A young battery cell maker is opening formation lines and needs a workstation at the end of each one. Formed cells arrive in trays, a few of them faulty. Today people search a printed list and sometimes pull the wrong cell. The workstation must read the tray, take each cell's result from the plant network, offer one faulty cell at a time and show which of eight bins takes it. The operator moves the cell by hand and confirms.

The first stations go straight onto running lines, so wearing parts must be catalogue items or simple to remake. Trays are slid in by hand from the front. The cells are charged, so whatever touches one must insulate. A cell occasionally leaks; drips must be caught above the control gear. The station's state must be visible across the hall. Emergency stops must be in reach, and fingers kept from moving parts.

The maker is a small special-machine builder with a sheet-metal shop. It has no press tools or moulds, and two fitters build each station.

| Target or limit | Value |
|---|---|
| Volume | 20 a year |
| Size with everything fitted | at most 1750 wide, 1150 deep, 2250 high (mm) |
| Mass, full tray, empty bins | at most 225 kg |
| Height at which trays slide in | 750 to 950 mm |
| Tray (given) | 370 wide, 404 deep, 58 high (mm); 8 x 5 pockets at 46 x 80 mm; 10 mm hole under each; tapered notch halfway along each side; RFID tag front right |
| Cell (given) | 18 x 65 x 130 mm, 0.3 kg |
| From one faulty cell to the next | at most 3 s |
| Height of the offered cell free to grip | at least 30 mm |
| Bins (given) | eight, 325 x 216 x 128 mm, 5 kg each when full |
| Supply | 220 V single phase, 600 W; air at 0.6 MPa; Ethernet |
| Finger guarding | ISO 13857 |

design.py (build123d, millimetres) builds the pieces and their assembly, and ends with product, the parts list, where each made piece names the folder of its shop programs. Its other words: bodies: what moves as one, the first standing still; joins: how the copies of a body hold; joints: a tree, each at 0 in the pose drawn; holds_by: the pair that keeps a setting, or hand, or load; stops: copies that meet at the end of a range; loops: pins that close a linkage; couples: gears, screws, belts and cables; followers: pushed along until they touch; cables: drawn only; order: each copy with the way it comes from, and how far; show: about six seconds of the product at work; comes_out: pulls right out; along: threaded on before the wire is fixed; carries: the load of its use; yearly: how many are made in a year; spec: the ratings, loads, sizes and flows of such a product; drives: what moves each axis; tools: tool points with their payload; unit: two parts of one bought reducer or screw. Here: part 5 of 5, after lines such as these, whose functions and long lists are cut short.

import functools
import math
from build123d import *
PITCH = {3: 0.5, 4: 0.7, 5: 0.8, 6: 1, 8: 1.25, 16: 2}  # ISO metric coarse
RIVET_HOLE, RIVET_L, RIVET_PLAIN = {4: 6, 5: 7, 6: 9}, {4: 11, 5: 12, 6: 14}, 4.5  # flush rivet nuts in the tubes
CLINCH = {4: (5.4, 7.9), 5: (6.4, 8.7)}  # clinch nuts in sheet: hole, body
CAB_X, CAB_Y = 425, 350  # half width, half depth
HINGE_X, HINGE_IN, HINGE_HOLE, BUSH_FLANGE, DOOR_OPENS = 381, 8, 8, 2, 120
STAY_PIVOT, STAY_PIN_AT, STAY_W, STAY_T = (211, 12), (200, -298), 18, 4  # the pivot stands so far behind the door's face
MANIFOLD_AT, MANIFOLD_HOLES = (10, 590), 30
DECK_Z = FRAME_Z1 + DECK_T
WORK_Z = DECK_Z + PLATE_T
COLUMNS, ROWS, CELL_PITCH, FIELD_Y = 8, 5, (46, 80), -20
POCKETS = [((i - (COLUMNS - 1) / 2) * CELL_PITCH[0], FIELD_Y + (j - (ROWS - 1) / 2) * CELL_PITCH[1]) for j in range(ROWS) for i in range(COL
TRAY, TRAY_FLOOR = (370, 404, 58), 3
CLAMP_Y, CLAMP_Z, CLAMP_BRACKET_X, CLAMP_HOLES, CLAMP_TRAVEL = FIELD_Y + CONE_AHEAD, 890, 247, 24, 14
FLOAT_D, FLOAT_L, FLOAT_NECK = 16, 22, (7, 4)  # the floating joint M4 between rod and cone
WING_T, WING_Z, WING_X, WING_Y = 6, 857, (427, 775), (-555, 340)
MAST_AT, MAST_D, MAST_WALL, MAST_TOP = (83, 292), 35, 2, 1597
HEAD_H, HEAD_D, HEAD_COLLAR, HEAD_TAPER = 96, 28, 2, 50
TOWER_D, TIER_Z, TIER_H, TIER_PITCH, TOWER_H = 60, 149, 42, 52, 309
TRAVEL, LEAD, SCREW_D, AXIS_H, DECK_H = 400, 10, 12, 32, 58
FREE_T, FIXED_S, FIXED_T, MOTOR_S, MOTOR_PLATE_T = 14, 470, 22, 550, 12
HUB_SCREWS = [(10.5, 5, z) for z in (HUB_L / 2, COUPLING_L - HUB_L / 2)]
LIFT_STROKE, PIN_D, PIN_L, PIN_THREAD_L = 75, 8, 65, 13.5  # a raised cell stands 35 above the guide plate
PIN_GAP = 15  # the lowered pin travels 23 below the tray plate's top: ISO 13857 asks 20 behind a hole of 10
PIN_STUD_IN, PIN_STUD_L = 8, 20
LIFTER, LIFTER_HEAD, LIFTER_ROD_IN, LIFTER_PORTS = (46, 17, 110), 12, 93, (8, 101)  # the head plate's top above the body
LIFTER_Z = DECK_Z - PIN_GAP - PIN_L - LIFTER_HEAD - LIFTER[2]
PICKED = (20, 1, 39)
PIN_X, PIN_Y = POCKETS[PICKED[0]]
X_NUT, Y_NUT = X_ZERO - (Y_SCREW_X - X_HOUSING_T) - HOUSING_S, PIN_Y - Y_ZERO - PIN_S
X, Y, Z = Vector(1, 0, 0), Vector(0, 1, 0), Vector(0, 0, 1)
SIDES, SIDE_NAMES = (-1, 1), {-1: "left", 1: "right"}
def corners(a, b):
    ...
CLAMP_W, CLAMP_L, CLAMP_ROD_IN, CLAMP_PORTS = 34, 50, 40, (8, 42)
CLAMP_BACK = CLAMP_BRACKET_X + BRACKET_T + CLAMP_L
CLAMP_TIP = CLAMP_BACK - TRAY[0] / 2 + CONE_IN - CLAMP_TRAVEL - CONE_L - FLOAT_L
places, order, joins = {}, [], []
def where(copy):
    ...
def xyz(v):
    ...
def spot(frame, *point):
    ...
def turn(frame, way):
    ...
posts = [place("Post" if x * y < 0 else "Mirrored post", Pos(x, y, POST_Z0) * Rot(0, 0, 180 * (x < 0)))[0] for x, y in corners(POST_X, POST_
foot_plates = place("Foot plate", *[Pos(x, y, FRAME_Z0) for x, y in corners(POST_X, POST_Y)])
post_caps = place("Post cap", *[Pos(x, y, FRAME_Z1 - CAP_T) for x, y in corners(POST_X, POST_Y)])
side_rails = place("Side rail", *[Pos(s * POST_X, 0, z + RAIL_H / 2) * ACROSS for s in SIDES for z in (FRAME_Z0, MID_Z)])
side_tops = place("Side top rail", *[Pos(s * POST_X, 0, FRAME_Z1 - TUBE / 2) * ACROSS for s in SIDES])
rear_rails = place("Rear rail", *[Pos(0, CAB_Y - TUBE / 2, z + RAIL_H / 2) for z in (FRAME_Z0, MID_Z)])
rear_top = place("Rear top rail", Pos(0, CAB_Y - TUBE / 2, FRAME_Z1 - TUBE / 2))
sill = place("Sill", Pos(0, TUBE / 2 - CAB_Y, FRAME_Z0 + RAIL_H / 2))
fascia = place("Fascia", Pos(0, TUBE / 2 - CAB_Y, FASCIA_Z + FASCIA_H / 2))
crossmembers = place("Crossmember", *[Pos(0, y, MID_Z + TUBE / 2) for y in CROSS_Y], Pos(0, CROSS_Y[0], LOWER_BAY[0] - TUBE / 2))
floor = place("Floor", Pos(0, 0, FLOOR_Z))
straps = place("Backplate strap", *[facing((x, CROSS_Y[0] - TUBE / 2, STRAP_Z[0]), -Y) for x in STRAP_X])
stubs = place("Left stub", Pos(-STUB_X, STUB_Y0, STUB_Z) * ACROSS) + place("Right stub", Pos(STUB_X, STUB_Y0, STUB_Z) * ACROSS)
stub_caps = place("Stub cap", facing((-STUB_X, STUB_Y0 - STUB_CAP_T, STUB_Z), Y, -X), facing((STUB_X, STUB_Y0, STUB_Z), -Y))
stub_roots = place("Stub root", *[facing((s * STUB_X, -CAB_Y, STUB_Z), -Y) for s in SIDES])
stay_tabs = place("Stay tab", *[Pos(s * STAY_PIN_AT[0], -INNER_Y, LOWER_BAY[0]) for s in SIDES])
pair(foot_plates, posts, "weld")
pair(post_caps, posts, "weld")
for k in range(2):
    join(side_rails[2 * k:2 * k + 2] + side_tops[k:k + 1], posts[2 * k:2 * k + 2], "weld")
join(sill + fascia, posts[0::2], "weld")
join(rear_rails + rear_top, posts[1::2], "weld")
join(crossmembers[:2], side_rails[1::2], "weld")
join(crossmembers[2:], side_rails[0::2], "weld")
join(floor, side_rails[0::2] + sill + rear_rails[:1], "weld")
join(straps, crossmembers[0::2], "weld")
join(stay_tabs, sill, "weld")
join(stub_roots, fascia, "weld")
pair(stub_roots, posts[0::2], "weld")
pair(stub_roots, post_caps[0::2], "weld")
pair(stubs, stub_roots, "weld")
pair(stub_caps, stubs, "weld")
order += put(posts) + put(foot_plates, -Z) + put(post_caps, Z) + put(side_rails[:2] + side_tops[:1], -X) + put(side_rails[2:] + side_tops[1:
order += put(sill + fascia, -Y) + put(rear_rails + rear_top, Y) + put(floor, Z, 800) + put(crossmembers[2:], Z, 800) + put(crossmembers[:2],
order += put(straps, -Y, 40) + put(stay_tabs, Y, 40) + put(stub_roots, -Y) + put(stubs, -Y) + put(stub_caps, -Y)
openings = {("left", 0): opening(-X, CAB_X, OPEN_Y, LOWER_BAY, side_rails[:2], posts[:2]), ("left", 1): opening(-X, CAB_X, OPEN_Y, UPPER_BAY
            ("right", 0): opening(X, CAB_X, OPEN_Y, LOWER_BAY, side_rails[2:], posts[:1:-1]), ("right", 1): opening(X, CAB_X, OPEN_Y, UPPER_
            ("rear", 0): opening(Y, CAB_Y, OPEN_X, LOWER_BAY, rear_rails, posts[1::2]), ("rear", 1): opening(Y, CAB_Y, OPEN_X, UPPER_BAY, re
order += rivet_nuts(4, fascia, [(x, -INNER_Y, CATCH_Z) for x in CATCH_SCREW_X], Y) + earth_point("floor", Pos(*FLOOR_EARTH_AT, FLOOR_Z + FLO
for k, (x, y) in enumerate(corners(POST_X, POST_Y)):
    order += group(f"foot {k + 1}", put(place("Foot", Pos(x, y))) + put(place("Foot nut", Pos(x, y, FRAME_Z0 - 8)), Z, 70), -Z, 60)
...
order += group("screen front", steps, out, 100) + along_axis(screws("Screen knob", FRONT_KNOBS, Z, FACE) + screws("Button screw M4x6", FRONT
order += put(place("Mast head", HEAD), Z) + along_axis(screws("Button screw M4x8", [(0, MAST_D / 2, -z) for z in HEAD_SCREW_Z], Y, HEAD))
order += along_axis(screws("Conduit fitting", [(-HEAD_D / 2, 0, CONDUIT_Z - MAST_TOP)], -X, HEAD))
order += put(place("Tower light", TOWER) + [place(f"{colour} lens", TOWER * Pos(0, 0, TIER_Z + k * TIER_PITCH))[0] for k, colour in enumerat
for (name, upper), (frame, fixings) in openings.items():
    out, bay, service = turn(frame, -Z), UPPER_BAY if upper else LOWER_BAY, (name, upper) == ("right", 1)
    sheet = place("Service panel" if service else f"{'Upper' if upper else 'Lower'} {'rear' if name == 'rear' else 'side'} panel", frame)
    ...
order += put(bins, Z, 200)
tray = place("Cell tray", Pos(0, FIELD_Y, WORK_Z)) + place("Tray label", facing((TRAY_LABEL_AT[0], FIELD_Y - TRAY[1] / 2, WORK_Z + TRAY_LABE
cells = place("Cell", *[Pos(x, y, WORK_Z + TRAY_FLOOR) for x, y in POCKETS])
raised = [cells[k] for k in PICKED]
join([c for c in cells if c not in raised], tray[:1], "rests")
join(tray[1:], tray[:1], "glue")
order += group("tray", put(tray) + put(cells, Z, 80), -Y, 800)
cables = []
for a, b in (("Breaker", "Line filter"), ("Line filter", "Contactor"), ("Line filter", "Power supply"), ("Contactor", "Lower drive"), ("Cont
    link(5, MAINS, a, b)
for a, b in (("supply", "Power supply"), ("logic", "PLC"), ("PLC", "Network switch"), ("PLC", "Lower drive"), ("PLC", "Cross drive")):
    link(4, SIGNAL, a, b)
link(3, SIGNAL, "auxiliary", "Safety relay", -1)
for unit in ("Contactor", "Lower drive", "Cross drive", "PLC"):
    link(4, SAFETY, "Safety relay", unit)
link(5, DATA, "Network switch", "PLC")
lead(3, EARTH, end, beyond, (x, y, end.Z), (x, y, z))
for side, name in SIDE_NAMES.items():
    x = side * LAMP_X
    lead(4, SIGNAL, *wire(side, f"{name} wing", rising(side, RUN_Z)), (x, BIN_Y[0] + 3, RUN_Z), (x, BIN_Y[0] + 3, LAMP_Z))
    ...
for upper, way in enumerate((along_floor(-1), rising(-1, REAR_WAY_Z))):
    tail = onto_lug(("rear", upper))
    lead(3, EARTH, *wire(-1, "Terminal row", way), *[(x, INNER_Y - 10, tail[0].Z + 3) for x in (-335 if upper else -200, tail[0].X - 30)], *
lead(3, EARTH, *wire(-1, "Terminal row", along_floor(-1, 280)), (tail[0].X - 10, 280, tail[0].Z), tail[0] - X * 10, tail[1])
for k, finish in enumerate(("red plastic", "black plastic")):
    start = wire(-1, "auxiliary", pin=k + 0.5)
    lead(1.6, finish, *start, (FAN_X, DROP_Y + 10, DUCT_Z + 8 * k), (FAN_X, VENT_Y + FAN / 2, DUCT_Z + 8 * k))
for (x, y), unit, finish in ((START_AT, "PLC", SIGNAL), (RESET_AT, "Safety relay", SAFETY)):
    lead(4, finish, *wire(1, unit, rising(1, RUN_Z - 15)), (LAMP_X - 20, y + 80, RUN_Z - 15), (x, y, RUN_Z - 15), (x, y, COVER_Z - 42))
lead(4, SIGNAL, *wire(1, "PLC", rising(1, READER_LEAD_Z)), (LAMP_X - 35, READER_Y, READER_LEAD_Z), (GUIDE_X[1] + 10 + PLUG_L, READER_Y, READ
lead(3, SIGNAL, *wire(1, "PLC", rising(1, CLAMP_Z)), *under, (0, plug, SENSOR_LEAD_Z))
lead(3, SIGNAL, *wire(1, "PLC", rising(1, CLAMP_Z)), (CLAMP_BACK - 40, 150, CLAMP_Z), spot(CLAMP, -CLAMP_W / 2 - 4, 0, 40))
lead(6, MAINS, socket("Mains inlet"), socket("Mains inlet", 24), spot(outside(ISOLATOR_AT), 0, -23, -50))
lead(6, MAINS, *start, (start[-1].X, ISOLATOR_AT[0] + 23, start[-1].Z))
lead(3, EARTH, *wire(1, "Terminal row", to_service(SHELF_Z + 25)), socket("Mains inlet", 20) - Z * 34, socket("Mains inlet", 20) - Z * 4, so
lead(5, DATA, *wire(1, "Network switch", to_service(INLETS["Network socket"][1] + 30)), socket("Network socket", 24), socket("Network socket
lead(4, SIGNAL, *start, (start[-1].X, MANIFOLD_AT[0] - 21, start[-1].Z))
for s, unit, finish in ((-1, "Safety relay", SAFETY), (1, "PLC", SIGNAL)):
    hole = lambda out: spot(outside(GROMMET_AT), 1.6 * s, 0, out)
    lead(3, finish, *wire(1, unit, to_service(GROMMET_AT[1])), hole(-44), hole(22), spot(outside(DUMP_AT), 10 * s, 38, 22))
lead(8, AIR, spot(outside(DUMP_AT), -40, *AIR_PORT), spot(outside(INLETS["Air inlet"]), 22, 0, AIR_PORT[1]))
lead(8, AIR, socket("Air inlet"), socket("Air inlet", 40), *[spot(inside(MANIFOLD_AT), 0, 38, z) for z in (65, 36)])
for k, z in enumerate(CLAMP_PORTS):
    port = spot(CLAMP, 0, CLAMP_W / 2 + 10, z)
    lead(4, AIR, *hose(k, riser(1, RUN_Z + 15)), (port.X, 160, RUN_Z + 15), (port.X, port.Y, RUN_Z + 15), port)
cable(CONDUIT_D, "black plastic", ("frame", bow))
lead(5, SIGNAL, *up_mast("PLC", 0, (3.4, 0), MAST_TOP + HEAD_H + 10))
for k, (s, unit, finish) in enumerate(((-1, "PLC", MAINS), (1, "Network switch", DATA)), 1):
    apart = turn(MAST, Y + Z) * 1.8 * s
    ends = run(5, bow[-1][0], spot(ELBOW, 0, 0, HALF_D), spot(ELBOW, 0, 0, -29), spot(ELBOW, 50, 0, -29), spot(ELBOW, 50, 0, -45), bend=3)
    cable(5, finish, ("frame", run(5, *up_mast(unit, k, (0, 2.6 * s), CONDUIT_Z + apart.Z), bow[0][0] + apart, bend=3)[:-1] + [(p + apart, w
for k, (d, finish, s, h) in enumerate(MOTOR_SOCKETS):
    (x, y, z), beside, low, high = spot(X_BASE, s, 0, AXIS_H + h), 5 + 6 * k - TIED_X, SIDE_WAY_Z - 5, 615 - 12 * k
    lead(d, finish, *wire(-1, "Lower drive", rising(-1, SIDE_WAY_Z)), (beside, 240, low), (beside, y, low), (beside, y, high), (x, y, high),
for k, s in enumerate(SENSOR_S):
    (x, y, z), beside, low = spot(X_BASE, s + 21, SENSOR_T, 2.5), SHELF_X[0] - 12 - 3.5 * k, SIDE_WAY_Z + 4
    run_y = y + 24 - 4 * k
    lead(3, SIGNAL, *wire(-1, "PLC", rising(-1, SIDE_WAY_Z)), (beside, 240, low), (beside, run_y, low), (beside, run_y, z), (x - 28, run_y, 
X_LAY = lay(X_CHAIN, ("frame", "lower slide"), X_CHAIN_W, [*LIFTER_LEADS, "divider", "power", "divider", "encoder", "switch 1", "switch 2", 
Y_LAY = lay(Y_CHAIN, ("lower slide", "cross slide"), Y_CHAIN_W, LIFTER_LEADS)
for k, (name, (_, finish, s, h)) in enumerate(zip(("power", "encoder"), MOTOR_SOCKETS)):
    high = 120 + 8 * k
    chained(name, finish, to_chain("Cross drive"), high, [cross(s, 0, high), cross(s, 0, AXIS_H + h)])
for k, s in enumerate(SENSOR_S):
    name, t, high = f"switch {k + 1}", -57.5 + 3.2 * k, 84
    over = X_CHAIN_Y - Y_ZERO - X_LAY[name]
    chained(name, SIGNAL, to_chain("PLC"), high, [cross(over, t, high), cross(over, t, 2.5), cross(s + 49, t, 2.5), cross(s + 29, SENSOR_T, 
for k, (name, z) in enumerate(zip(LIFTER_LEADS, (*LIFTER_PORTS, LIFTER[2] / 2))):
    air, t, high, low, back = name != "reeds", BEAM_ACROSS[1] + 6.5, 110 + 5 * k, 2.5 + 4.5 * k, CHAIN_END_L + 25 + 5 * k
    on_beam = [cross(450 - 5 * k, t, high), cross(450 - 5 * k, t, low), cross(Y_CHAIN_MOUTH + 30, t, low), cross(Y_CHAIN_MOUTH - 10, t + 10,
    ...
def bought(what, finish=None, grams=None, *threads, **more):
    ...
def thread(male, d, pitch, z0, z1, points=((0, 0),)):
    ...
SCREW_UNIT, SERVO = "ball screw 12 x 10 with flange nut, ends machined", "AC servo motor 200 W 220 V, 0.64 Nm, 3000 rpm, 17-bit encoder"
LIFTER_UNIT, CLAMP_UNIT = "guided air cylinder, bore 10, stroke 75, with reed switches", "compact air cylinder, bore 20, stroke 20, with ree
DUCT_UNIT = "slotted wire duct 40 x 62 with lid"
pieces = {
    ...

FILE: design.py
    "Coupling": bought("clamping disc coupling 29 x 30, bores 8 and 14, 3 Nm", "aluminium", 38,
                       [{"male": False, "d": 3, "pitch": 0.5, "from": [x, -0.5, z], "to": [x, -9, z]} for x, _, z in HUB_SCREWS]),
    "Servo stator": bought(SERVO, "black paint", 650),
    "Servo rotor": bought(SERVO, "steel", 200),
    "Proximity switch": bought("inductive proximity switch, 24 V", "#e08a1e plastic", 8),
    "Chain end": bought("drag chain 15 x 40, radius 60, 410 long, with two dividers and two end brackets", "black plastic", material="PA6"),  # its links are drawn with the leads
    "Cross chain end": bought("drag chain 15 x 20, radius 35, 330 long, with two end brackets", "black plastic", material="PA6"),
    "Lifter body": bought(LIFTER_UNIT, "aluminium", 210),
    "Lifter rod": bought(LIFTER_UNIT, "steel", 85, thread(False, 4, 0.7, LIFTER[2] + LIFTER_HEAD, LIFTER[2] + LIFTER_HEAD - PIN_STUD_IN - 1)),
    "Clamp body": bought(CLAMP_UNIT, "aluminium", 120, thread(False, 5, 0.8, CLAMP_L, CLAMP_L - 11, corners(CLAMP_HOLES / 2, CLAMP_HOLES / 2))),
    "Clamp rod": bought(CLAMP_UNIT, "steel", 18, thread(False, 4, 0.7, CLAMP_TIP, CLAMP_TIP - PIN_STUD_IN - 1)),
    "Floating joint": bought("floating joint M4 for a piston rod, 0.5 off centre, 5 degrees, 200 N", "zinc steel", 25, thread(True, 4, 0.7, 0, -PIN_STUD_IN), thread(False, 4, 0.7, FLOAT_L, FLOAT_L - PIN_STUD_IN - 1)),
    "DIN rail": bought("DIN rail 35 x 7.5", "zinc steel", 135),
    "End stop": bought("DIN rail end clip", "grey plastic", 10),
    "Terminal row": bought("terminal blocks with earth, DIN rail clip, 250 V 20 A", "grey plastic", 100),
    "Breaker": bought("circuit breaker C10 with 30 mA residual current trip, 2 poles, 250 V 10 A, DIN rail clip", "white plastic", 220),
    "Contactor": bought("contactor 250 V 12 A with mirror contact, coil 24 V, DIN rail clip", "#4a4d52 plastic", 350),
    "Power supply": bought("power supply 220 V to 24 V 150 W, DIN rail clip", "aluminium", 600),
    "Safety relay": bought("safety relay, two channels, monitored manual reset, 6 safety contacts and 1 signal contact, 24 V, DIN rail clip", "#e0c020 plastic", 320),
    "PLC": bought("PLC, 32 inputs, 24 outputs, two pulse channels, Ethernet and RS-485, 24 V 8 W, DIN rail clip", "#3c4048 plastic", 600),
    "Network switch": bought("Ethernet switch, 5 ports, 24 V 2 W, DIN rail clip", "#3c4048 plastic", 150),
    "Wire duct": bought(DUCT_UNIT, "grey plastic", 210, material="PVC"),
    "Duct lid": bought(DUCT_UNIT, "grey plastic", 55, material="PVC"),
    "Cable duct": bought("self-adhesive cable duct 40 x 40 x 290", "grey plastic", material="PVC"),
    "Tie mount": bought("self-adhesive cable tie mount 20 x 20", "white plastic", material="PA6"),
    "Servo drive": bought("servo amplifier 200 W, 220 V, 6 A peak, with two-channel safe torque off", "#2c2f35 plastic", 800),
    "Line filter": bought("line filter 250 V 10 A", "zinc steel", 250),
    "Valve manifold": bought("manifold with two 5/2 solenoid valves and a 0.25 MPa regulator, 24 V 1 W", "aluminium", 300, thread(False, 4, 0.7, 0, 9, [(s * MANIFOLD_HOLES / 2, 0) for s in SIDES])),
    "Dump valve": bought("soft-start dump valve G1/4 with pressure switch and nipple, 24 V 2 W", "aluminium", 260),
    "Filter regulator": bought("air filter regulator G1/4 with gauge and coupler plug", "#d6d6d0 plastic", 240),
    "Earth lug": bought("ring terminal M5", "brass", 2),
    "Earth stud": bought("STUD M5x12"),
    "Toothed washer": bought("toothed lock washer M5", "zinc steel"),
    "Earth nut": bought("ISO4032 M5"),
    "Grommet": bought("snap-in grommet for a 10 hole in 1.2 sheet", "black plastic", material="PA6"),
    "Cable bush": bought("snap-in grommet for a 52 hole in 2 sheet", "black plastic", material="PA6"),
    "Standoff": bought("STANDOFF M3x12"),
    **{f"Clinch nut M{d}": bought(f"CLINCH M{d}") for d in CLINCH},
    **{f"Rivet nut M{d}": bought(f"flush rivet nut M{d}", "zinc steel", None, thread(False, d, PITCH[d], -RIVET_PLAIN, -RIVET_L[d]), material="mild steel S235") for d in RIVET_HOLE},
    "Washer M4": bought("large washer 4.3 x 12 x 1", "stainless steel", material="stainless steel 304"),
    "Washer M6": bought("hardened clamping washer 6.4 x 17 x 3", "blackened steel"),
    "Pin stud": bought("ISO4026 M4x20"),  # locked in the lifter's rod or the floating joint before the pin or cone is screwed on; all these threads have threadlocker
    "Dowel": bought("ISO2338 6x16"),
    "Countersunk screw M5x20": bought("ISO10642 M5x20"),
    **{name: bought(f"ISO4762 {name.split()[-1]}") for name in places if name.startswith("Cap screw")},
    **{name: bought(f"ISO7380 {name.split()[-1]}", "blackened steel") for name in places if name.startswith("Button screw")},
}
pieces["Lift pin"]["threads"] = pieces["Clamp cone"]["threads"] = thread(False, 4, 0.7, 0, PIN_THREAD_L)

X_RANGE, Y_RANGE = ([middle + s * TRAVEL / 2 for s in SIDES] for middle in (-PIN_X, FIELD_Y - PIN_Y))
THRUST_N, PEAK_N = 360, 1070  # 0.64 and 1.9 Nm on a 10 mm lead, at 90%
go = lambda k: {"lower slide": POCKETS[k][0] - PIN_X, "cross slide": POCKETS[k][1] - PIN_Y}
pick = [{"move": {"lift": LIFT_STROKE}, "seconds": 0.5}, {"move": {"lift": 0}, "seconds": 0.5}]

product = {
    "name": "Battery cell rework sorter",
    "yearly": 20,
    "pieces": pieces,
    "bodies": {"frame": [], "lower slide": x_slide, "lower screw": x_screw, "cross slide": y_slide, "cross screw": y_screw, "lift": lifter[1:] + pin + pin_stud, "clamp": clamp[1:] + cone,
               "left door": doors[-1], "right door": doors[1], "left stay": stays[-1], "right stay": stays[1],
               "tray": tray + [c for c in cells if c not in raised], **{f"cell {k + 1}": [c] for k, c in enumerate(raised)}},
    "joins": joins,

    "joints": [
        {"name": "lower slide", "type": "slide", "on": "frame", "moves": "lower slide", "at": xyz(spot(X_BASE, X_NUT, 0, AXIS_H)), "axis": [1, 0, 0], "range": X_RANGE},
        {"name": "lower screw", "type": "hinge", "on": "frame", "moves": "lower screw", "at": xyz(spot(X_BASE, FIXED_S, 0, AXIS_H)), "axis": [1, 0, 0]},
        {"name": "cross slide", "type": "slide", "on": "lower slide", "moves": "cross slide", "at": xyz(spot(Y_BASE, Y_NUT, 0, AXIS_H)), "axis": [0, 1, 0], "range": Y_RANGE},
        {"name": "cross screw", "type": "hinge", "on": "lower slide", "moves": "cross screw", "at": xyz(spot(Y_BASE, FIXED_S, 0, AXIS_H)), "axis": [0, 1, 0]},
        {"name": "lift", "type": "slide", "on": "cross slide", "moves": "lift", "at": [PIN_X, PIN_Y, LIFTER_Z + LIFTER[2]], "axis": [0, 0, 1], "range": [0, LIFT_STROKE]},
        {"name": "clamp", "type": "slide", "on": "frame", "moves": "clamp", "at": [CLAMP_BACK - CLAMP_L, CLAMP_Y, CLAMP_Z], "axis": [-1, 0, 0], "range": [0, CLAMP_TRAVEL]},
        *[{"name": name, "type": "hinge", "on": "frame", "moves": name, "at": [s * HINGE_X, HINGE_IN - CAB_Y, DOOR_MIDDLE], "axis": [0, 0, s], "range": [0, DOOR_OPENS], "holds_by": "hand"}  # swings freely, and a magnet keeps it shut
          for s, name in zip(SIDES, ("left door", "right door"))],
        *[{"name": f"{name} stay", "type": "hinge", "on": f"{name} door", "moves": f"{name} stay", "at": xyz(where(stays[s][0]).position), "axis": [0, 0, s]} for s, name in SIDE_NAMES.items()],
        {"name": "tray", "type": "slide", "on": "frame", "moves": "tray", "at": [0, FIELD_Y, WORK_Z], "axis": [0, -1, 0], "range": [0, 520], "comes_out": True},
        *[{"name": f"cell {k + 1}", "type": "slide", "on": "tray", "moves": f"cell {k + 1}", "at": [*POCKETS[n], WORK_Z + TRAY_FLOOR], "axis": [0, 0, 1], "range": [0, 150], "comes_out": True} for k, n in enumerate(PICKED)],
    ],
    "loops": [{"type": "slot", "between": [f"{name} stay", "frame"], "at": [s * STAY_PIN_AT[0], STAY_PIN_AT[1], STAY_Z + STAY_T / 2], "axis": [0, 0, 1], "along": xyz(turn(where(stays[s][0]), X))}
              for s, name in SIDE_NAMES.items()],
    "stops": [*[{"joint": f"{name} door", "at": at, "between": between} for s, name in SIDE_NAMES.items() for at, between in ((0, doors[s][:1] + catches[s]), (DOOR_OPENS, stays[s] + stay_pins[s]))],
              *[{"joint": name, "at": at, "between": [parts["screw"][1], buffer]} for name, ends, parts in (("lower slide", X_RANGE[::-1], x_drive), ("cross slide", Y_RANGE, y_drive))
                for at, buffer in zip(ends, parts["buffers"])],
              {"joint": "tray", "at": 0, "between": [tray[0], tray_stops[0]]}],
    "couples": [{"follows": f"{name} screw", "drive": f"{name} slide", "ratio": -360 / LEAD, "between": parts["screw"], "unit": True} for name, parts in (("lower", x_drive), ("cross", y_drive))],
    "followers": [{"joint": f"cell {k + 1}", "between": [c, pin[0]], "toward": -1} for k, c in enumerate(raised)],
    "drives": [{"joint": "lower slide", "by": x_drive["motor"], "rated": THRUST_N, "peak": PEAK_N, "speed": 300},
               {"joint": "cross slide", "by": y_drive["motor"], "rated": THRUST_N, "peak": PEAK_N, "speed": 300},
               {"joint": "lift", "by": lifter, "rated": 17, "peak": 19, "speed": 150},  # bore 10 at 0.25 MPa, less its seals' friction
               {"joint": "clamp", "by": clamp, "rated": 140, "peak": 157, "speed": 50}],  # bore 20 at 0.5 MPa; its cone seats in the tray's notch with 6 of the stroke left
    "tools": [{"on": pin[0], "at": [PIN_X, PIN_Y, DECK_Z - PIN_GAP], "payload_kg": 0.3}],
    "cables": cables,
    "order": order,
    "show": [{"move": {"tray": 250}, "seconds": 0.6}, {"move": {"tray": 0}, "seconds": 0.6}, {"move": {"clamp": CLAMP_TRAVEL}, "seconds": 0.3}, *pick,
             {"move": go(PICKED[1]), "seconds": 0.7}, *pick, {"move": go(PICKED[2]), "seconds": 1.1}, *pick, {"move": {**go(PICKED[0]), "clamp": 0}, "seconds": 0.6},
             {"move": {"left door": 100, "right door": 100}, "seconds": 0.8}],  # the doors open only at rest: their switches cut the drives
    "carries": [{"on": [wing], "newtons": 200} for wing in wings] + [{"on": tray_plate, "newtons": 150}, {"on": apron, "newtons": 150}],
    "spec": {"size": [2 * WING_X[1], None, MAST_TOP + HEAD_H + TOWER_H], "grams": 187000,  # an estimate: 172 kg, and 15 kg for the full tray
             "volts": 220, "watts": 600},
}
